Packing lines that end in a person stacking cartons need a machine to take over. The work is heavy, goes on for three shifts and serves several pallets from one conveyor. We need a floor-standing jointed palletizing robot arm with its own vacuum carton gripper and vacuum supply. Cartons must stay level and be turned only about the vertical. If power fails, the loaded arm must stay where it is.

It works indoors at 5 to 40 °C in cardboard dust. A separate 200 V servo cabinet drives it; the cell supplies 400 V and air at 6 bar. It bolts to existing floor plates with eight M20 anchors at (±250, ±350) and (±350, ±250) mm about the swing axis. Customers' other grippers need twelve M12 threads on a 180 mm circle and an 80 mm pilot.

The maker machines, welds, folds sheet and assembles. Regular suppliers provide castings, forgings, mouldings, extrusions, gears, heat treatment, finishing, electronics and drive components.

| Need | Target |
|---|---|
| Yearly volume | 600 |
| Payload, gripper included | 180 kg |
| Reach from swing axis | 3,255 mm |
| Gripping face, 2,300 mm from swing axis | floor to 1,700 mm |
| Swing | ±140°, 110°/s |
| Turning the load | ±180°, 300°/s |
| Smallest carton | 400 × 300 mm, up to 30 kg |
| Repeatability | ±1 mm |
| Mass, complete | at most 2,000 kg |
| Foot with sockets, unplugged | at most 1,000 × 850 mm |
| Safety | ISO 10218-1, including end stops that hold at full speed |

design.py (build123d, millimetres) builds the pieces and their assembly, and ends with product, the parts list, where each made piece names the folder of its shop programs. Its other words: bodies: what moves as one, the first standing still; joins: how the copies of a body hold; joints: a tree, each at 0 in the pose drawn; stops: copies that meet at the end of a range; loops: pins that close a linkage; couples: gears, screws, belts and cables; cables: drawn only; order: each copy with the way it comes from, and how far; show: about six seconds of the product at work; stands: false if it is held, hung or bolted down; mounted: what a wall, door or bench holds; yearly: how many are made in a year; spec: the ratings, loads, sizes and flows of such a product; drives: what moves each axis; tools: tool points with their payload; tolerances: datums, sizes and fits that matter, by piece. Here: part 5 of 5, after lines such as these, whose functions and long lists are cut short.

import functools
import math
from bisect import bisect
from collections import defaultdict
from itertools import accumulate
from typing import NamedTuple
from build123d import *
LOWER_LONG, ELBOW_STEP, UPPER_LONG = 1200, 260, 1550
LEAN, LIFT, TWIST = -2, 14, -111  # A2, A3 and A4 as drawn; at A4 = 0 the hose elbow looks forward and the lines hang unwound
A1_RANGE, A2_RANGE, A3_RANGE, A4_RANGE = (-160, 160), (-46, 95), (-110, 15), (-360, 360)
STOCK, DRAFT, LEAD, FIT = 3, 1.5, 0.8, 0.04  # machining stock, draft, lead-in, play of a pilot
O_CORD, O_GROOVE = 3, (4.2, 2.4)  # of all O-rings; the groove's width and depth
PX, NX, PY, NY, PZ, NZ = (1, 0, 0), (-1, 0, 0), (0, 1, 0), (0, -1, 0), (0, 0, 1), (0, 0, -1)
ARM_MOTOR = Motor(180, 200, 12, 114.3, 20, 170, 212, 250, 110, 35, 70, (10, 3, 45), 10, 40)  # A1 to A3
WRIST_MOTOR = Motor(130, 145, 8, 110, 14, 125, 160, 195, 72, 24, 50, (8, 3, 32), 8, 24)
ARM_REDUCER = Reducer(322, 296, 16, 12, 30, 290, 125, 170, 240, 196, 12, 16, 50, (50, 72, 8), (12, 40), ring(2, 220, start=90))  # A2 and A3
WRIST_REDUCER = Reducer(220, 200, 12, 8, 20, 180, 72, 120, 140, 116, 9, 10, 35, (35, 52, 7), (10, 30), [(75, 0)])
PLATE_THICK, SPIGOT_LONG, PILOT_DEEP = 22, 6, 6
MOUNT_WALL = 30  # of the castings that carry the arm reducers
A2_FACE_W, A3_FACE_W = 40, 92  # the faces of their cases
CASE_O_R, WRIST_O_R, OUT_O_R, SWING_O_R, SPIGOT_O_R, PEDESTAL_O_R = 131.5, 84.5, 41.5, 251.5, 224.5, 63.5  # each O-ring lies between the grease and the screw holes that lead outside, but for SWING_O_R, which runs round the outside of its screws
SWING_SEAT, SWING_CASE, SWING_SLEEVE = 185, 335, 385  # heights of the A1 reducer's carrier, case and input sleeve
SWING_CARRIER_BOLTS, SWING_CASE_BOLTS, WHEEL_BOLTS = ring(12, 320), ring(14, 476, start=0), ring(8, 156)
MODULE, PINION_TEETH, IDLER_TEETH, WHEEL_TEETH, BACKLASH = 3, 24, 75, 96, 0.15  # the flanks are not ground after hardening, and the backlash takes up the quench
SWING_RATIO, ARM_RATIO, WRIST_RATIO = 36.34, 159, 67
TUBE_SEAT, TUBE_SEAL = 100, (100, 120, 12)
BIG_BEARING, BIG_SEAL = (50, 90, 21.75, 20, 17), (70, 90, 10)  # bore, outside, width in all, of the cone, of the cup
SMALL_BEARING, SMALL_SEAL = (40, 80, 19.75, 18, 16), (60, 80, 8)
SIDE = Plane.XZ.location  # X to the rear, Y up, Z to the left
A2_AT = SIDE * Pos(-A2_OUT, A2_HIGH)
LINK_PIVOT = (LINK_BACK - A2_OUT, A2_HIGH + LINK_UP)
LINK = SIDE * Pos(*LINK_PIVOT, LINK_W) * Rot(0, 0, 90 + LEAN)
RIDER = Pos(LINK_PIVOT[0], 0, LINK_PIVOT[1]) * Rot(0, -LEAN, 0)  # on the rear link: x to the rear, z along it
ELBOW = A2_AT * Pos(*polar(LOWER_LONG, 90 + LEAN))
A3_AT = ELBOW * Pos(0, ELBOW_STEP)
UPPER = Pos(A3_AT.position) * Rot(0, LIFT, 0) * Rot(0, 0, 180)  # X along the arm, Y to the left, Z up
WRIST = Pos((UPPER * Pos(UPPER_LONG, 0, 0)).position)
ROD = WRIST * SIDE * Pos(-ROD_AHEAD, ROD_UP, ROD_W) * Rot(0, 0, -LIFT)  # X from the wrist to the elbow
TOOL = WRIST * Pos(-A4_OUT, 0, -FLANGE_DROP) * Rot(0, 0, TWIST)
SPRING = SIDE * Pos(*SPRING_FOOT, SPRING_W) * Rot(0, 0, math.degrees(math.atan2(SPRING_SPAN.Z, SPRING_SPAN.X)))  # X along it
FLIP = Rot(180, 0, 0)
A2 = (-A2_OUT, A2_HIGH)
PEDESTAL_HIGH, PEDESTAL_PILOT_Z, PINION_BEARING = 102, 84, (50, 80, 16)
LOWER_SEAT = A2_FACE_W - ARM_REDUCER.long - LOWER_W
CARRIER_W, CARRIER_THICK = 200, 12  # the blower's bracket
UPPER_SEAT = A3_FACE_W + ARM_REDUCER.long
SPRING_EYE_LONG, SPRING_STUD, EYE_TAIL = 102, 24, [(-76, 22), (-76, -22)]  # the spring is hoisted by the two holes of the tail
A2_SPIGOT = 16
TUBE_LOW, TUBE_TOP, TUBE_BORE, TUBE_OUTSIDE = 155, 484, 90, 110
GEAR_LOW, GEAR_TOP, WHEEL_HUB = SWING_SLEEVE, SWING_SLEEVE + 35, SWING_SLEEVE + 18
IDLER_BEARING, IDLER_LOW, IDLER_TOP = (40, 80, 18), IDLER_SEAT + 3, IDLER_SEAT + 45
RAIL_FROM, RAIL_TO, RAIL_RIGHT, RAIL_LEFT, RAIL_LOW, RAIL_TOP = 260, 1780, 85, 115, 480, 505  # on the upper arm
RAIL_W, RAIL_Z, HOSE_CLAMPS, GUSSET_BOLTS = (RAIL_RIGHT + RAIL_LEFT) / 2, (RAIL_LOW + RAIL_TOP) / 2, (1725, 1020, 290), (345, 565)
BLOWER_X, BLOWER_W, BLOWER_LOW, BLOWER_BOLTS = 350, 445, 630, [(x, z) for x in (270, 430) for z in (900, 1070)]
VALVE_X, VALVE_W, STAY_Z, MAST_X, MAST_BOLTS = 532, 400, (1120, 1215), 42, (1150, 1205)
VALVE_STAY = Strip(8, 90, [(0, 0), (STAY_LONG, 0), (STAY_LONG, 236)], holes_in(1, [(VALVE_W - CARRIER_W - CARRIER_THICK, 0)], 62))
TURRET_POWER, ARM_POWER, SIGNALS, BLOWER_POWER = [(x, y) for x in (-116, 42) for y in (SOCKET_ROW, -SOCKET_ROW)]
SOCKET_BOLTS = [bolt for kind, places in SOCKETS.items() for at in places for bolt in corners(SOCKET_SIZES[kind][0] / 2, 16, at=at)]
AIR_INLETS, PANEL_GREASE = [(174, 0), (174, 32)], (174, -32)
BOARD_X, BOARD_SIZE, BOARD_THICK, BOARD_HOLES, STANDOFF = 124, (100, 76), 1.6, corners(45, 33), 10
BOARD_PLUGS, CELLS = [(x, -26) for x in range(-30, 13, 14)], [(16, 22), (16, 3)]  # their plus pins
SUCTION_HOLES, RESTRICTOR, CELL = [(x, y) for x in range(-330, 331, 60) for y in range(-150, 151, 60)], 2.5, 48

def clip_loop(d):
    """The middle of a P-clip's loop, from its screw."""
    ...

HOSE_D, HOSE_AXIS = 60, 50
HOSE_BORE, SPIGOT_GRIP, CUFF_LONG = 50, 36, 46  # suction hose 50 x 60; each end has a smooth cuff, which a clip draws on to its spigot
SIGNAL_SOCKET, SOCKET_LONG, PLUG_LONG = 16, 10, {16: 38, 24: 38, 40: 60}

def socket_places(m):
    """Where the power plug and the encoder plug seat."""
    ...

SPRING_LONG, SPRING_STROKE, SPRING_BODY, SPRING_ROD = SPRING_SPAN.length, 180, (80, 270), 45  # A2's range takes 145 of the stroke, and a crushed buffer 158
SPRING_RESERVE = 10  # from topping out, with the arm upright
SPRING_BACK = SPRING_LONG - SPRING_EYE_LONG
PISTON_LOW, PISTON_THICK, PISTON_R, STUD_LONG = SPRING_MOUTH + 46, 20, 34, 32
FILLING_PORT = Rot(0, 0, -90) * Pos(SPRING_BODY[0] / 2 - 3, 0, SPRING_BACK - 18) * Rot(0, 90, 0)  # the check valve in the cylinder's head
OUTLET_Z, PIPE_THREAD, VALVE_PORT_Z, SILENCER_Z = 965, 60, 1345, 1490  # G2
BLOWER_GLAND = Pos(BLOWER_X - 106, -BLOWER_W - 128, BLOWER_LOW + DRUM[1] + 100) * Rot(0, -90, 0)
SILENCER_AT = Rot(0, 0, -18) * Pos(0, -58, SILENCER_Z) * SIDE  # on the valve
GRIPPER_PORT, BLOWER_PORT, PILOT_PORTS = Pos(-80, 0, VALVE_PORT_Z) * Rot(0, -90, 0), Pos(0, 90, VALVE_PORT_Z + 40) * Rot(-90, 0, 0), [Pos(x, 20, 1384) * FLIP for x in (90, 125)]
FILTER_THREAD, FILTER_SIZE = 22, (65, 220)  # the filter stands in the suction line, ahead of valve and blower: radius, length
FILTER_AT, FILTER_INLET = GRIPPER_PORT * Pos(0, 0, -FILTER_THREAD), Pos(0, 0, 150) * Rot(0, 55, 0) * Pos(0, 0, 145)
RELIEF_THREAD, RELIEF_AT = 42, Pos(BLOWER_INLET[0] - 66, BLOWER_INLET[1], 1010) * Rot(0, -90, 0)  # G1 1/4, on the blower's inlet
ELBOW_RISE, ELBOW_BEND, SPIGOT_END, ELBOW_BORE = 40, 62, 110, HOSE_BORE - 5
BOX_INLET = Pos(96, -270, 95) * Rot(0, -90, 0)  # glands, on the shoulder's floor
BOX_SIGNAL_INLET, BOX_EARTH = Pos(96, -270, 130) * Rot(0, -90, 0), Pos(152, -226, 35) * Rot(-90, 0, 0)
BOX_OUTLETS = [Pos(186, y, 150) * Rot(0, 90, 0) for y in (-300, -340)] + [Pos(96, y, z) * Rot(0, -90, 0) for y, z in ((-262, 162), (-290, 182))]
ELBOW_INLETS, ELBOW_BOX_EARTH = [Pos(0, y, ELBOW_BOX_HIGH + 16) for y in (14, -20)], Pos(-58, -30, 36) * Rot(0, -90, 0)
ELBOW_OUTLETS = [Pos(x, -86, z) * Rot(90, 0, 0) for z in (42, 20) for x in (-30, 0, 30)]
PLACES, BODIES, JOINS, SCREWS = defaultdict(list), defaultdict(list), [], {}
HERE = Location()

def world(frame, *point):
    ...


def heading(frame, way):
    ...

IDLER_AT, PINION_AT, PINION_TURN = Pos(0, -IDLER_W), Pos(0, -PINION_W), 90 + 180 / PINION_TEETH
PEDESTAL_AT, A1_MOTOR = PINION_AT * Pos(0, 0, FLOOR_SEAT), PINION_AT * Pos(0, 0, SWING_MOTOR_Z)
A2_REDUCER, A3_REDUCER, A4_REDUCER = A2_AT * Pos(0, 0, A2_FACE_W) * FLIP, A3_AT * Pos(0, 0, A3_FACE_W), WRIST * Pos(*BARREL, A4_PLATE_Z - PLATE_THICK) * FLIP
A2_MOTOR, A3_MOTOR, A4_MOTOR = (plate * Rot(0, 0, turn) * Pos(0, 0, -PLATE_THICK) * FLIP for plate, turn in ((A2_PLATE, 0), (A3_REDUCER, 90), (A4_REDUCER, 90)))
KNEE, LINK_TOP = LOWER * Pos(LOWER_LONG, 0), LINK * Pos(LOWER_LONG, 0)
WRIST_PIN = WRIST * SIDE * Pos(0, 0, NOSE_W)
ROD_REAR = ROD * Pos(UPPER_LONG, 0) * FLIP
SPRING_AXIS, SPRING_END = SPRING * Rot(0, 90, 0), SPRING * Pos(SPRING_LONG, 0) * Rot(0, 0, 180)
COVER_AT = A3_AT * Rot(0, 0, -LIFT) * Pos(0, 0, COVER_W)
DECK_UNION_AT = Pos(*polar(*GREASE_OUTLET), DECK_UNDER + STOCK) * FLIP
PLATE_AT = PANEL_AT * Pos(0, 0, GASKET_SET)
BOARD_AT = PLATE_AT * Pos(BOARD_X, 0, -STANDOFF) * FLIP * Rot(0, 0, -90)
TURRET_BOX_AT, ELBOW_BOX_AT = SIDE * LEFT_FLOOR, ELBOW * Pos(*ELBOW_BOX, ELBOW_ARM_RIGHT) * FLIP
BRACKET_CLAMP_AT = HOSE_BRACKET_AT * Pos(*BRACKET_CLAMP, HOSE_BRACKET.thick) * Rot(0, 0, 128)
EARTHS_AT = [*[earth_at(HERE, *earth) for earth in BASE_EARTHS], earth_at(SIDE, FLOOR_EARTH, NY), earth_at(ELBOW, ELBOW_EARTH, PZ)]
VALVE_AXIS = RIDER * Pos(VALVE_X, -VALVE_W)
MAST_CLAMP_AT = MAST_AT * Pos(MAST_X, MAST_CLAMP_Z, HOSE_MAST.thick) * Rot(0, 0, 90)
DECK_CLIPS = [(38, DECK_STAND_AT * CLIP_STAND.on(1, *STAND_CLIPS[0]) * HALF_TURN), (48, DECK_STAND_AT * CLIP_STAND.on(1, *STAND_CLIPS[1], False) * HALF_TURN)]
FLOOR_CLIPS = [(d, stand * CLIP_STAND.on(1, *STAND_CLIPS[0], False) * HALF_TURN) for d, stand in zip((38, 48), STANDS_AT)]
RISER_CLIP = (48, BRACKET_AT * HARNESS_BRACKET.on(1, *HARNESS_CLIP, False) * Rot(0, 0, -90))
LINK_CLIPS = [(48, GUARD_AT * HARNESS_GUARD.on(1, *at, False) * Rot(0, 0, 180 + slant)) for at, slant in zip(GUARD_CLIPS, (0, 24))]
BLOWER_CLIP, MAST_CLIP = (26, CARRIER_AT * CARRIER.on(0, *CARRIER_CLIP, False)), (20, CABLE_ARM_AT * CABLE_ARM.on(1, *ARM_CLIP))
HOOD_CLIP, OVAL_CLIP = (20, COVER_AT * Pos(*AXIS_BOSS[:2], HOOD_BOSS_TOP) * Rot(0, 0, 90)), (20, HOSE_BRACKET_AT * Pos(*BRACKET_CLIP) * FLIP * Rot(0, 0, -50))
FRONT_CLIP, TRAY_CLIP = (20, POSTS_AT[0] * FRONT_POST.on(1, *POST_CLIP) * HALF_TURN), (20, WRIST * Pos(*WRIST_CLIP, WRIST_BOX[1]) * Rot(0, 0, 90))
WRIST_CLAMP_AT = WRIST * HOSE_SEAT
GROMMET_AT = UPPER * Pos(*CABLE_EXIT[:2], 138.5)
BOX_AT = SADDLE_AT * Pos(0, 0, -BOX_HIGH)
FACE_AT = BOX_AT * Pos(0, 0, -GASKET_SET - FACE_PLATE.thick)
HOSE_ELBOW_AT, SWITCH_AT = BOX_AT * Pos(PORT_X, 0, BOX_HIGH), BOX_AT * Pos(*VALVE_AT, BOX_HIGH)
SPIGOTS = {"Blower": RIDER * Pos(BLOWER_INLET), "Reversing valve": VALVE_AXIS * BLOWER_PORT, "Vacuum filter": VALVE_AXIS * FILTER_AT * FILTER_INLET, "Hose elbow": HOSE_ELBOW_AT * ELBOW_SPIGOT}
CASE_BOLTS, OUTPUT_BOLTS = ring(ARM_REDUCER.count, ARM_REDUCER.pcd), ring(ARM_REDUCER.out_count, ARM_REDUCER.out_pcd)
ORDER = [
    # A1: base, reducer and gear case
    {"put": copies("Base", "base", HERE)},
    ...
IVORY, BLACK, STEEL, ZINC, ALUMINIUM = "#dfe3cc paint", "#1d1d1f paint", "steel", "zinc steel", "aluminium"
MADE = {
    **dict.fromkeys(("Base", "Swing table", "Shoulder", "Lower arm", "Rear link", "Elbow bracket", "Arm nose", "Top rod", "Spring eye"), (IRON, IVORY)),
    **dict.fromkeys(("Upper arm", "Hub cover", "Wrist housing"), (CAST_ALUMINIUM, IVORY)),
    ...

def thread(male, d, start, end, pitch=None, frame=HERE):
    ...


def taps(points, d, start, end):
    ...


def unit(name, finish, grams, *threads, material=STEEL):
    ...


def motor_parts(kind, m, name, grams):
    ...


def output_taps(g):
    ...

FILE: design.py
SWING_NAME, ARM_NAME, WRIST_NAME = "hollow cycloidal reducer 36.3:1, 4900 N m", "two-stage cycloidal reducer 159:1, 4900 N m", "two-stage cycloidal reducer 67:1, 1000 N m"
SPRING_NAME = "nitrogen gas spring with filling valve, supplied empty; at 150 bar 24 kN rising to 42 kN, stroke 180"
BOUGHT = {
    **motor_parts("Arm", ARM_MOTOR, "AC servo motor 200 V 7 kW, 37 N m, 110 N m peak, 0.8 N m/A, 4000 rpm at most, with 24 V brake 65 N m, thermal protector and absolute encoder", (19000, 7800, 4200, 650)),
    **motor_parts("Wrist", WRIST_MOTOR, "AC servo motor 200 V 2 kW, 9.5 N m, 28 N m peak, 0.6 N m/A, 5000 rpm at most, with 24 V brake 12 N m, thermal protector and absolute encoder", (5600, 2500, 1500, 300)),
    "A1 reducer carrier": unit(SWING_NAME, STEEL, 104000, *taps(SWING_CARRIER_BOLTS, 16, SWING_SEAT, SWING_SEAT + 34)),
    "A1 reducer case": unit(SWING_NAME, "blackened steel", 43000, *taps(SWING_CASE_BOLTS, 16, SWING_CASE, SWING_CASE - 34)),
    "A1 reducer input": unit(SWING_NAME, STEEL, 6500, *taps(WHEEL_BOLTS, 8, SWING_SLEEVE, SWING_SLEEVE - 20)),
    "Arm reducer case": unit(ARM_NAME, "blackened steel", 20000, *taps(CASE_BOLTS, 12, 0, 26)),
    "Arm reducer carrier": unit(ARM_NAME, STEEL, 36000, *output_taps(ARM_REDUCER)),
    "A2 input gear": unit(ARM_NAME, STEEL, 1150), "A3 input gear": unit(ARM_NAME, STEEL, 950),
    "Wrist reducer case": unit(WRIST_NAME, IVORY, 7200), "Wrist reducer carrier": unit(WRIST_NAME, STEEL, 6600, *output_taps(WRIST_REDUCER)), "A4 input gear": unit(WRIST_NAME, STEEL, 300),
    **{f"Bearing {number} {side} ring": unit(f"{kind} bearing {number}, {size[0]} x {size[1]} x {size[2]}", "ground steel", grams, material="bearing steel 100Cr6")
       for kind, number, size, both in (("taper roller", 30210, BIG_BEARING, (178, 362)), ("taper roller", 30208, SMALL_BEARING, (140, 290)), ("ball", 6208, IDLER_BEARING, (150, 220)), ("ball", 6010, PINION_BEARING, (110, 150)))
       for side, grams in zip(("outer", "inner"), both)},
    **{f"Seal {d}x{outside}": unit(f"lip seal DIN 3760 A {d} x {outside} x {wide}, NBR", "black rubber", round(0.7 * d), material="rubber NBR") for d, outside, wide in (BIG_SEAL, SMALL_SEAL, TUBE_SEAL, ARM_REDUCER.seal, WRIST_REDUCER.seal)},
    **{f"O-ring {2 * r - O_CORD:.0f}": {"bought": f"ORING {2 * r - O_CORD:.0f}x{O_CORD}"} for r in (CASE_O_R, OUT_O_R, WRIST_O_R, SWING_O_R, SPIGOT_O_R, PEDESTAL_O_R)},
    "Lid cord": unit("O-ring cord 3, NBR 70, spliced to a ring", "black rubber", 16, material="rubber NBR") | {"flexible": True},
    "Stop dowel": unit("hardened dowel pin ISO 8734 20 m6 x 50", "ground steel", 123, material="bearing steel 100Cr6"),
    "Grease union": unit("straight tube union 10, M16x1.5, with its seal", ZINC, 45, thread(True, 16, (0, 0, -10), (0, 0, 0), 1.5)),
    "Grease outlet": unit("bulkhead tube union 10, M16x1.5, with a screw cap", ZINC, 55, thread(True, 16, (0, 0, -8), (0, 0, 0), 1.5)),
    **SCREWS, "Countersunk screw": {"bought": "ISO10642 M5x16"}, "Dowel 12x40": {"bought": "ISO2338 12x40"}, "Dowel 10x30": {"bought": "ISO2338 10x30"},
    "Circlip": unit("shaft circlip DIN 471 40 x 1.75, groove 37.5 x 1.85", "blackened steel", 6, material="spring steel") | {"flexible": True},
    "Grease nipple": unit("grease nipple M10x1, DIN 71412 A, straight", ZINC, 6, thread(True, 10, (0, 0, -5.5), (0, 0, 0), 1)),
    "Grease plug": unit("screw plug DIN908 M10x1, steel, hexagon socket 5", ZINC, 7, thread(True, 10, (0, 0, -8), (0, 0, 0), 1)),
    "Taper plug": unit("taper screw plug DIN 906 M10x1, sealant coated, hexagon socket 5", ZINC, 4, thread(True, 10, (0, 0, -8), (0, 0, 0), 1)),
    "Buffer": unit("polyurethane stop buffer 50 x 20, 95 Shore A, with M8 stud", "black rubber", 75, thread(True, 8, (0, 0, -12), (0, 0, 0)), material="polyurethane rubber"),
    "Gas spring rod": unit(SPRING_NAME, "chrome", 4300, thread(True, SPRING_STUD, (0, 0, SPRING_EYE_LONG - STUD_LONG), (0, 0, SPRING_EYE_LONG))),
    "Gas spring cylinder": unit(SPRING_NAME, "#2a2a2c paint", 4700, thread(True, SPRING_STUD, (0, 0, SPRING_BACK), (0, 0, SPRING_BACK + STUD_LONG)), thread(False, 10, (0, 0, 0), (0, 0, -10), 1, FILLING_PORT)),
    "Gas spring valve cap": unit("sealing cap M10x1 of the filling valve, hexagon socket 5", ZINC, 7, thread(True, 10, (0, 0, -8), (0, 0, 0), 1)),
    "Gas spring boot": unit("bellows 102 x 245 with its clip", "black rubber", 220, material="rubber CR"),
    "Power plug": unit("keyed motor and brake plug M40x1.5, 75 A steady and 150 A for 10 s", "black plastic", 320, thread(False, ARM_MOTOR.power, (0, 0, 0), (0, 0, SOCKET_LONG), 1.5), material="zinc"),
    "Wrist power plug": unit("keyed motor and brake plug M24x1, 30 A steady and 60 A for 10 s", "black plastic", 90, thread(False, WRIST_MOTOR.power, (0, 0, 0), (0, 0, SOCKET_LONG), 1), material="zinc"),
    "Encoder plug": unit("keyed encoder plug M16x1", "black plastic", 35, thread(False, SIGNAL_SOCKET, (0, 0, 0), (0, 0, SOCKET_LONG), 1), material="zinc"),
    "Power socket": unit("heavy-duty modular bulkhead socket, size 24 B with two levers, six 100 A contacts, twelve 16 A contacts and earth", "grey paint", 520, material=ALUMINIUM),
    "Base socket": unit("heavy-duty modular bulkhead socket, size 10 B with two levers, with earth: 42 signal contacts, or three of 40 A", "grey paint", 220, material=ALUMINIUM),
    "Earth stud": unit("earth stud M8 with nut, toothed washer and cable lug", "brass", 28, thread(True, 8, (0, 0, -11), (0, 0, 0)), material="brass"),
    "Tube bush": unit("push-in cable bush 90, PA6", "black plastic", 30, material="PA6"),
    "Grommet": unit("split push-in grommet 44 x 28", "black rubber", 30, material="rubber NBR") | {"flexible": True},
    "Air inlet": unit("bulkhead push-in fitting 10, M16x1.5", "nickel", 35, thread(True, 16, (0, 0, -8), (0, 0, 0), 1.5), material="brass"),
    "Standoff": unit("male-female hexagon standoff M3 x 10 + 4, brass", "brass", 2, thread(True, 3, (0, 0, -4), (0, 0, 0)), *taps([(0, 0)], 3, STANDOFF, STANDOFF - 6), material="brass"),
    "Turret junction box": unit("junction box with glands and terminals", BLACK, 2200, material=ALUMINIUM), "Elbow junction box": unit("flat junction box with glands and terminals", BLACK, 900, material=ALUMINIUM),
    **{f"Cable clip {d}": unit(f"rubber-lined P-clip {d}", ZINC, round(0.8 * d)) for d in (20, 26, 38, 48)},
    "Hose clamp": unit("hose clamp 64 with M8 insert", "white plastic", 90, *taps([(0, 0)], 8, 0, 15), material="PP"),
    "Blower": unit("side-channel blower 400 V 5.5 kW, 300 mbar", "#b9bcc0 paint", 65000, *[thread(False, 12, (x, -CARRIER_W - CARRIER_THICK, z), (x, -CARRIER_W - CARRIER_THICK - 20, z)) for x, z in BLOWER_BOLTS],
                   thread(True, PIPE_THREAD, (VALVE_X, -VALVE_W, OUTLET_Z), (VALVE_X, -VALVE_W, OUTLET_Z + 20), 2.3), thread(True, RELIEF_THREAD, (0, 0, -16), (0, 0, 0), 2.3, RELIEF_AT), material=ALUMINIUM),
    "Vacuum filter": unit("vacuum inlet filter G2 with paper cartridge and hose spigot 50", "#12323c paint", 2100, thread(False, PIPE_THREAD, (0, 0, 0), (0, 0, FILTER_THREAD + 2), 2.3)),
    "Relief valve": unit("vacuum relief valve G1 1/4, set to 300 mbar", ALUMINIUM, 260, thread(False, RELIEF_THREAD, (0, 0, -16), (0, 0, 2), 2.3), material=ALUMINIUM),
    "Outlet silencer": unit("in-line silencer G2", "#d6d8d6 paint", 1600, *[thread(False, PIPE_THREAD, (0, 0, z), (0, 0, z + run), 2.3) for z, run in ((OUTLET_Z, 22), (STAY_Z[1] - VALVE_STAY.thick, -24))], material=ALUMINIUM),
    "Reversing valve": unit("blower reversing valve G2, air-piloted, solenoids 24 V 5 W", "#d6d8d6 paint", 6500, thread(True, PIPE_THREAD, (0, 0, STAY_Z[1] - 20), (0, 0, STAY_Z[1]), 2.3),
                            thread(True, PIPE_THREAD, (0, 0, 0), (0, 0, 23), 2.3, SILENCER_AT), thread(True, PIPE_THREAD, (0, 0, 0), (0, 0, FILTER_THREAD), 2.3, FILTER_AT), material=ALUMINIUM),
    "Silencer": unit("exhaust silencer G2", "stainless steel", 1100, thread(False, PIPE_THREAD, (0, 0, 0), (0, 0, 26), 2.3), material="stainless steel 304"),
    "Hose elbow": unit("flanged hose elbow with spigot 50", ALUMINIUM, 780, material=ALUMINIUM),
    "Hose cuff": unit("smooth end cuff for suction hose 50 x 60", "#b89f7e plastic", 45, material="polyurethane rubber"),
    "Hose clip": unit("worm-drive hose clip DIN 3017, 50 to 70 x 12", "stainless steel", 30, material="stainless steel 304") | {"flexible": True},
    "Vacuum switch": unit("vacuum switch with release valve, 24 V 3 W", "#c9cbcd paint", 900, material=ALUMINIUM)}
PIECES = {**{name: {"folder": name.lower().replace(" ", "_"), "material": material, "finish": finish} for name, (material, finish) in MADE.items()}, **BOUGHT}


# ---------------------------------------------------------------- joints
def hinge(name, on, moves, frame, way=PZ, span=None, drawn=0):
    return {"name": name, "type": "hinge", "on": on, "moves": moves, "at": world(frame, 0, 0, 0), "axis": heading(frame, way), **({"range": [end - drawn for end in span]} if span else {})}


def loop(first, second, frame):
    return {"between": [first, second], "at": world(frame, 0, 0, 0), "axis": heading(frame, PZ)}


JOINTS = [
    hinge("A1", "base", "turret", Pos(0, 0, SWING_CASE - 75), PZ, A1_RANGE),
    hinge("A2", "turret", "lower arm", A2_AT, PZ, A2_RANGE, LEAN),
    hinge("elbow pin", "lower arm", "elbow", KNEE),
    hinge("rear link pin", "turret", "rear link", LINK),
    hinge("A3", "elbow", "upper arm", A3_AT * Pos(0, 0, A3_FACE_W + 60), NZ, A3_RANGE, LIFT) | {"after": {"A2": 55}},  # the upper arm swings under only when the lower arm leans out
    hinge("wrist pin", "upper arm", "wrist", WRIST_PIN),
    hinge("top rod pin", "elbow", "top rod", ROD_REAR),
    hinge("A4", "wrist", "flange", A4_REDUCER * Pos(0, 0, 40), NZ, A4_RANGE, TWIST),
    hinge("spring pin", "turret", "spring rod", SPRING),
    {"name": "spring stroke", "type": "slide", "on": "spring rod", "moves": "spring cylinder", "at": world(SPRING_AXIS, 0, 0, PISTON_LOW), "axis": heading(SPRING, PX), "range": [SPRING_RESERVE - SPRING_STROKE, SPRING_RESERVE]},
    hinge("A1 wheel", "turret", "A1 wheel", Pos(0, 0, SWING_CASE)),
    hinge("A1 idler", "turret", "A1 idler", IDLER_AT * Pos(0, 0, GEAR_LOW + 17)),
    hinge("A1 rotor", "turret", "A1 rotor", A1_MOTOR),
    hinge("A2 rotor", "turret", "A2 rotor", A2_MOTOR),
    hinge("A3 rotor", "elbow", "A3 rotor", A3_MOTOR),
    hinge("A4 rotor", "wrist", "A4 rotor", A4_MOTOR)]
COUPLES = [
    {"follows": "A1 wheel", "drive": "A1", "ratio": SWING_RATIO, "between": ["A1 reducer input-1", "A1 reducer carrier-1"], "unit": True},
    {"follows": "A1 idler", "drive": "A1 wheel", "ratio": -WHEEL_TEETH / IDLER_TEETH, "between": ["Idler gear-1", "Swing wheel-1"]},
    {"follows": "A1 rotor", "drive": "A1 idler", "ratio": -IDLER_TEETH / PINION_TEETH, "between": ["Swing pinion-1", "Idler gear-1"]},
    {"follows": "A2 rotor", "drive": "A2", "ratio": ARM_RATIO, "between": ["A2 input gear-1", "Arm reducer carrier-1"], "unit": True},
    {"follows": "A3 rotor", "drive": "A3", "ratio": ARM_RATIO, "between": ["A3 input gear-1", "Arm reducer carrier-2"], "unit": True},
    {"follows": "A4 rotor", "drive": "A4", "ratio": WRIST_RATIO, "between": ["A4 input gear-1", "Wrist reducer carrier-1"], "unit": True}]
DRIVES = [{"joint": joint, "by": [f"{kind} motor stator-{number}", f"{kind} motor rotor-{number}"], "rated": rated, "peak": peak, "speed": speed, "brake": True}
          for joint, kind, number, rated, peak, speed in (("A1", "Arm", 1, 4550, 12250, 140), ("A2", "Arm", 2, 4900, 12250, 125), ("A3", "Arm", 3, 4900, 12250, 130), ("A4", "Wrist", 1, 540, 1600, 400))]

# ---------------------------------------------------------------- cables and hoses
def via(link, frame, *points):
    return [[link, world(frame, *point)] for point in points]


def leaving(link, frame, z=0):
    return [[link, world(frame, 0, 0, z), heading(frame, PZ)]]


def entering(link, frame, z=0):
    return [[link, world(frame, 0, 0, z), heading(frame, NZ)]]


def plugged(link, motor, frame, which):
    return entering(link, frame * socket_places(motor)[which], PLUG_LONG[(motor.power, SIGNAL_SOCKET)[which]])


def beside(route, *shift):
    return [[link, [round(a + b, 3) for a, b in zip(point, shift)], *way] for link, point, *way in route]


def held(link, clip, way=1):
    d, frame = clip
    return [[link, world(frame, *clip_loop(d)), heading(frame, (0, way, 0))]]


def cuffed(end, link, fitting):
    return end(link, SPIGOTS[fitting], CUFF_LONG - SPIGOT_GRIP)


def clamped(link, frame, way=1):
    return [[link, world(frame, 0, 0, HOSE_AXIS), heading(frame, (way, 0, 0))]]


def strand(route, a, b=0):
    """One line of a bundle: the way of its middle, moved a and b across it."""
    points, up, line = [Vector(stop[1]) for stop in route], Vector(PZ), []
    for k, (link, _, *way) in enumerate(route):
        along = Vector(way[0]) if way else (points[min(k + 1, len(route) - 1)] - points[max(k - 1, 0)]).normalized()
        up = (up - along * up.dot(along)).normalized()
        line.append([link, [round(v, 3) for v in points[k] + up * a + along.cross(up) * b], *way])
    return line


def sleeve(route):
    """The way of a sleeve on that route, from its second point to its last but one."""
    first, last = ([*route[k], [round(v, 5) for v in (Vector(route[k + 1][1]) - Vector(route[k - 1][1])).normalized()]] for k in (1, -2))
    return [first, *route[2:-2], last]


def from_plate(at, across=0, deep=22):
    return leaving("base", PLATE_AT * Pos(at[0] + across, at[1]) * FLIP, deep)


def riser(clip, way, y):
    """From the clip under the deck up through the A1 tube: it twists between this clip and the next."""
    return held("base", clip, way) + via("base", HERE, (100, y, 62), (25, y, 95)) + leaving("base", Pos(0, y, TUBE_LOW)) + leaving("turret", Pos(0, y, TUBE_TOP))


def cable(d, finish, route):
    return {"d": d, "finish": finish, "through": route}


TURRET_BUNDLE = riser(DECK_CLIPS[0], 1, -25) + via("turret", HERE, (0, -55, 548), (0, -120, 575)) + held("turret", FLOOR_CLIPS[0], -1)
ARM_BUNDLE = (riser(DECK_CLIPS[1], -1, 15) + via("turret", HERE, (1, 45, 551)) + held("turret", FLOOR_CLIPS[1]) + via("turret", HERE, (58, 235, 582), (135, 278, 600), (208, 270, 668)) + held("turret", RISER_CLIP)
              + via("turret", HERE, (LINK_PIVOT[0], 262, LINK_PIVOT[1] - 40)) + via("rear link", LINK, (110, -195, -345)) + held("rear link", LINK_CLIPS[0], -1) + held("rear link", LINK_CLIPS[1], -1)
              + via("rear link", LINK, (720, -222, -170), (860, -205, -150)))
TO_THE_ELBOW = ARM_BUNDLE + via("rear link", LINK, (1060, -115, -205), (LOWER_LONG, 0, -250)) + via("elbow", ELBOW, (375, 262, -228), (292, 262, -186))
TO_THE_CARRIER = ARM_BUNDLE + via("rear link", LINK, (965, -195, -125), (1050, -200, -20), (1115, -202, 110)) + held("rear link", BLOWER_CLIP)
TO_THE_WRIST = (via("elbow", ELBOW, (290, 480, -30), (250, 596, 135)) + held("elbow", MAST_CLIP) + via("elbow", ELBOW, (108, 475, 305), (108, 340, 385), (62, 262, 404)) + held("upper arm", HOOD_CLIP)  # on the A3 axis: the span stays the same at every lift
                + via("upper arm", COVER_AT, (-75, 8, 76), (-150, 20, 48), (-205, 50, 10)) + held("upper arm", OVAL_CLIP, -1)
                + via("upper arm", UPPER, (305, 295, 120), (360, 245, 122), (440, 205, 120), (700, 160, 100), (1040, 108, 72), (1125, 95, 68)) + leaving("upper arm", GROMMET_AT, -10)
                + via("upper arm", UPPER, (1195, 105, 190), (1265, 150, 212)) + held("upper arm", FRONT_CLIP, -1) + via("wrist", WRIST, (25, -185, 160), (-55, -172, 98)) + held("wrist", TRAY_CLIP))
HOSE_LOOP = (clamped("rear link", MAST_CLAMP_AT, -1) + via("rear link", RIDER, (0, -528, 1170)) + via("elbow", ELBOW * SIDE.inverse(), (314, -450, 5), (204, -440, -62), (71, -430, -68), (-59, -430, -1))
             + via("upper arm", UPPER, (205, 400, 70)) + clamped("upper arm", BRACKET_CLAMP_AT) + via("upper arm", UPPER, (375, 340, 295), (355, 305, 420), (240, 280, 505), (140, 205, 545), (175, 118, 555)))
HOSE_RUN = [stop for x in HOSE_CLAMPS[::-1] for stop in clamped("upper arm", UPPER * Pos(x, RAIL_W, RAIL_TOP))]
# Hose, air and I/O are tied into one bundle. From the rail to the clamp on the wrist it follows A3; the loop below winds round the column for a whole turn of A4 either way, and hangs above the foam
HOSE_DROP = via("upper arm", WRIST, (-232, -49, 616)) + via("wrist", WRIST, (-394, 97, 567), (-460, 204, 424), (-465, 224, 258), (-440, 161, 117)) + clamped("wrist", WRIST_CLAMP_AT)
HOSE_WRAP = via("wrist", WRIST, (-444, -18, -140), (-448, 33, -332)) + via("flange", BOX_AT, (-185, 183, 128), (-11, 337, 120), (194, 307, 126))
TO_THE_SWITCH = via("flange", BOX_AT, (215, 160, 85), (115, 115, 60), (-140, 112, 52), (-262, 80, 95), (-290, 30, 225), (-265, -65, 280))
UNDER_THE_LOOP = beside(HOSE_LOOP[2:7], -8, 0, -47)
RUBBER, BLUE, TAN, EARTH = "black rubber", "#3f7fc4 plastic", "#b89f7e plastic", "#9fb82a rubber"

# Supply rails, all from the controller's cabinet through the four sockets of the connector plate:
#   motor power, 3 x 200 V from one amplifier an axis: A1 to A3 46 A (138 A peak) on 10 mm2, A4 16 A (47 A peak) on 2.5 mm2; the stop circuit opens its contactors. One socket feeds A1 and A2, one A3 and A4
#     at full speed (3392, 3313, 3445 and 4467 rpm) the windings induce 164, 160, 167 and 162 V, which leaves voltage for rated torque; more than 7 kW is drawn only for the half second of a lift
#   brakes, 24 V from one output an axis: 1.4 A each for A1 to A3, 0.8 A for A4, in the motor's power lead; they close when the stop circuit opens
#   encoders, 5 V 0.2 A each and a serial pair to the servo board, on screened cables and a socket of their own; 3.6 V 0.1 mA each from the battery board, which keeps the turn count
#   blower, 3 x 400 V 11 A on 2.5 mm2 through its own socket, from a motor starter that a robot stop leaves on
#   I/O, 24 V 2 A, with the arm's encoder lines: two outputs to the reversing valve, one to the release valve, one input from the vacuum switch; air at 6 bar
#   protective earth, 10 mm2: a core in each power lead, to the motors' frames and the blower's, and a bond from the sockets to the base and from each junction box to its casting
# The turret harness feeds A1 and A2; the arm harness feeds A3, A4 and the I/O through the box on the elbow.
CABLES = [
    cable(26, RUBBER, from_plate(TURRET_POWER) + via("base", HERE, (345, -72, 92)) + strand(TURRET_BUNDLE, -6) + via("turret", HERE, (25, -248, 577)) + entering("turret", TURRET_BOX_AT * BOX_INLET)),
    cable(12, RUBBER, from_plate(SIGNALS, -18) + via("base", HERE, (335, -18, 108)) + strand(TURRET_BUNDLE, 13) + via("turret", HERE, (34, -250, 598)) + entering("turret", TURRET_BOX_AT * BOX_SIGNAL_INLET)),
    cable(18, RUBBER, leaving("turret", TURRET_BOX_AT * BOX_OUTLETS[0]) + via("turret", HERE, (246, -325, 654), (236, -380, 709)) + plugged("turret", ARM_MOTOR, A1_MOTOR, 0)),
    cable(8, RUBBER, leaving("turret", TURRET_BOX_AT * BOX_OUTLETS[1]) + via("turret", HERE, (232, -345, 700), (205, -385, 790)) + plugged("turret", ARM_MOTOR, A1_MOTOR, 1)),
    cable(18, RUBBER, leaving("turret", TURRET_BOX_AT * BOX_OUTLETS[2]) + via("turret", HERE, (0, -252, 690)) + plugged("turret", ARM_MOTOR, A2_MOTOR, 0)),
    cable(8, RUBBER, leaving("turret", TURRET_BOX_AT * BOX_OUTLETS[3]) + via("turret", HERE, (0, -292, 690), (-85, -305, 738)) + plugged("turret", ARM_MOTOR, A2_MOTOR, 1)),
    cable(24, RUBBER, from_plate(ARM_POWER) + via("base", HERE, (335, -45, 48)) + strand(TO_THE_ELBOW, -11) + entering("elbow", ELBOW_BOX_AT * ELBOW_INLETS[0])),
    cable(14, RUBBER, from_plate(SIGNALS) + via("base", HERE, (335, 12, 100)) + strand(TO_THE_ELBOW, 5.5, -11) + entering("elbow", ELBOW_BOX_AT * ELBOW_INLETS[1])),
    cable(14, RUBBER, from_plate(BLOWER_POWER) + via("base", HERE, (335, 28, 66)) + strand(TO_THE_CARRIER[:-1], 5.5, 11) + strand(TO_THE_CARRIER, 0, 6)[-1:]
          + via("rear link", RIDER, (195, -215, 1272), (180, -330, 1262), (160, -480, 1150), (165, -560, 1010)) + entering("rear link", RIDER * BLOWER_GLAND)),
    cable(10, BLUE, from_plate(AIR_INLETS[1], deep=16) + via("base", HERE, (400, 146, 122), (335, 62, 108)) + strand(TO_THE_CARRIER[:-1], 16) + strand(TO_THE_CARRIER, 5.5, -5.5)[-1:]
          + via("rear link", RIDER, (250, -180, 1268), (400, -210, 1270), (535, -280, 1275), (605, -350, 1300)) + entering("rear link", VALVE_AXIS * PILOT_PORTS[0])),
    cable(10, BLUE, from_plate(AIR_INLETS[0], deep=16) + via("base", HERE, (400, 146, 90), (335, 68, 80)) + strand(TO_THE_CARRIER[:-1], -6, 16) + strand(TO_THE_CARRIER, -5.5, -5.5)[-1:]
          + via("rear link", RIDER, (240, -172, 1262), (365, -225, 1255), (420, -380, 1245), (375, -490, 1300), (200, -575, 1320), (85, -585, 1255)) + beside(HOSE_LOOP[1:-2], 0, -48, 0) + beside(HOSE_RUN, 0, -50, -8) + strand(HOSE_DROP, -38, -36) + strand(HOSE_WRAP, -22, 46)
          + TO_THE_SWITCH + entering("flange", SWITCH_AT, 150)),
    cable(48, RUBBER, ARM_BUNDLE[6:]),  # the arm harness's sleeve
    cable(18, RUBBER, leaving("elbow", ELBOW_BOX_AT * ELBOW_OUTLETS[0]) + via("elbow", ELBOW, (205, 455, -74), (115, 515, -75), (27, 482, -76)) + plugged("elbow", ARM_MOTOR, A3_MOTOR, 0)),
    cable(8, RUBBER, leaving("elbow", ELBOW_BOX_AT * ELBOW_OUTLETS[1]) + via("elbow", ELBOW, (225, 450, -98), (115, 490, -132), (22, 440, -158)) + plugged("elbow", ARM_MOTOR, A3_MOTOR, 1)),
    cable(12, RUBBER, leaving("elbow", ELBOW_BOX_AT * ELBOW_OUTLETS[4]) + strand(TO_THE_WRIST, 4) + via("wrist", WRIST, (-202, -168, 36), (-241, -156, -6)) + plugged("wrist", WRIST_MOTOR, A4_MOTOR, 0)),
    cable(8, RUBBER, leaving("elbow", ELBOW_BOX_AT * ELBOW_OUTLETS[3]) + strand(TO_THE_WRIST, -6) + via("wrist", WRIST, (-222, -148, 60)) + plugged("wrist", WRIST_MOTOR, A4_MOTOR, 1)),
    cable(7, RUBBER, leaving("elbow", ELBOW_BOX_AT * ELBOW_OUTLETS[2]) + via("elbow", ELBOW, (350, 420, -74), (480, 390, -40)) + via("rear link", RIDER, (300, -100, 1320), (560, -240, 1290), (650, -360, 1315)) + entering("rear link", VALVE_AXIS * PILOT_PORTS[1])),
    cable(14, RUBBER, leaving("elbow", ELBOW_BOX_AT * ELBOW_OUTLETS[5]) + via("elbow", ELBOW, (330, 430, -20), (365, 420, 130), (385, 260, 360)) + UNDER_THE_LOOP + via("upper arm", UPPER, (345, 385, 135), (425, 320, 290))
          + beside(HOSE_LOOP[9:-2], -8, 42, 0) + beside(HOSE_LOOP[-2:], 40, 25, 0) + beside(HOSE_RUN, 0, 52, 0) + strand(HOSE_DROP, 38, 36) + strand(HOSE_WRAP, 12, 52) + beside(TO_THE_SWITCH, -20, 16, 24) + entering("flange", SWITCH_AT * Pos(-28, 0), 150)),
    cable(28, RUBBER, UNDER_THE_LOOP),  # its sleeve
    *[cable(3, "red plastic", leaving("base", BOARD_AT * Pos(x, y), 9) + via("base", HERE, (405 + 6 * k, 82, 94 + 9 * k)) + entering("base", PLATE_AT * Pos(SIGNALS[0] + 20, SIGNALS[1] - 9 + 6 * k) * FLIP, 22))
      for k, (x, y) in enumerate(BOARD_PLUGS)],
    cable(10, "white plastic", from_plate(PANEL_GREASE, deep=16) + via("base", HERE, (400, 150, 55), (320, 86, 38), (100, 85, 45), (5, 72, 75)) + entering("base", DECK_UNION_AT, 22)),  # A1's spent grease
    cable(5, EARTH, from_plate(TURRET_POWER, -42) + via("base", HERE, (412, -159, 115)) + entering("base", EARTHS_AT[1], 22)),
    cable(5, EARTH, leaving("turret", TURRET_BOX_AT * BOX_EARTH) + via("turret", HERE, (130, -192, 527), (78, -207, 532)) + entering("turret", EARTHS_AT[2], 22)),
    cable(5, EARTH, leaving("elbow", ELBOW_BOX_AT * ELBOW_BOX_EARTH) + via("elbow", ELBOW, (184, 315, -78), (184, 350, -80)) + entering("elbow", EARTHS_AT[3], 22)),
    cable(HOSE_D, "#23262b plastic", cuffed(leaving, "rear link", "Reversing valve") + via("rear link", RIDER, (495, -205, 1385), (395, -172, 1378), (290, -232, 1325), (245, -295, 1225)) + cuffed(entering, "rear link", "Blower")),
    cable(HOSE_D, TAN, cuffed(leaving, "rear link", "Vacuum filter") + via("rear link", RIDER, (172, -462, 1518), (78, -538, 1450)) + HOSE_LOOP + HOSE_RUN + HOSE_DROP + HOSE_WRAP + cuffed(entering, "flange", "Hose elbow")),
    cable(HOSE_D + 16, RUBBER, sleeve(HOSE_DROP[1:])),  # the hose's wear sleeves are of rubber 3 thick, and stiffen its loops
    cable(HOSE_D + 16, RUBBER, sleeve(HOSE_DROP[-1:] + HOSE_WRAP + cuffed(entering, "flange", "Hose elbow")))]

OUT_DOWEL_R, OUT_PILOT_R = ARM_REDUCER.out_pcd / 2, ARM_REDUCER.carrier / 2
TOLERANCES = {
    "Lower arm": {"datums": [[0, OUT_O_R, LOWER_SEAT], [0, OUT_PILOT_R, LOWER_SEAT + PILOT_DEEP / 2]], "features": [{"at": [OUT_DOWEL_R, 0, LOWER_SEAT - 10], "position": 0.05}]},
    "Upper arm": {"datums": [[0, UPPER_SEAT, OUT_O_R], [0, UPPER_SEAT - PILOT_DEEP / 2, OUT_PILOT_R]], "features": [{"at": [-OUT_DOWEL_R, UPPER_SEAT + 10, 0], "position": 0.05}]},
    "Shoulder": {"features": [{"at": [*A2, A2_FACE_W + MOUNT_WALL / 2], "d": ARM_REDUCER.spigot, "size": "H8"}]},  # the A2 reducer and its motor plate share this bore
    "Shoulder motor plate": {"features": [{"at": [0, 0, A2_SPIGOT / 2], "d": ARM_REDUCER.spigot - FIT, "size": "h7"}]},
    "together": [["Swing table", "Shoulder"], ["Upper arm", "Arm nose"]]}  # their dowel holes get a last reaming at assembly

product = {
    "name": "Four-axis palletizing robot with vacuum carton gripper",
    "yearly": 600,
    "pieces": PIECES,
    "bodies": dict(BODIES),
    "joins": JOINS,
    "joints": JOINTS,
    "loops": [loop("rear link", "elbow", LINK_TOP), loop("top rod", "wrist", ROD), loop("spring cylinder", "rear link", SPRING_END)],
    "couples": COUPLES,
    "stops": [{"joint": "spring stroke", "at": at, "between": ["Gas spring cylinder-1", "Gas spring rod-1"]} for at in (SPRING_RESERVE - SPRING_STROKE, SPRING_RESERVE)],
    "drives": DRIVES,
    "tools": [{"on": "Tool flange-1", "at": world(TOOL, 0, 0, 0), "payload_kg": 180}],
    "cables": CABLES,
    "order": ORDER,
    "show": [{"move": {"A2": 38, "A3": -48, "A4": 21}, "seconds": 1.3},
             {"move": {"A2": 12, "A3": -14}, "seconds": 0.9},
             {"move": {"A1": 110, "A4": 201}, "seconds": 1.4},
             {"move": {"A2": 62, "A3": -62}, "seconds": 1.2},
             {"move": {"A1": 0, "A2": 0, "A3": 0, "A4": 0}, "seconds": 1.6}],
    "stands": False,
    "mounted": ["Base-1"],
    "tolerances": TOLERANCES,
    "spec": {"grams": 1600000 + 150000,
             "flows": [{"of": "air", "bar": 0.3, "in": world(FACE_AT, *SUCTION_HOLES[0], -2), "out": world(HOSE_ELBOW_AT, 0, SPIGOT_END - 3, ELBOW_RISE + ELBOW_BEND), "bore": 2}]}}
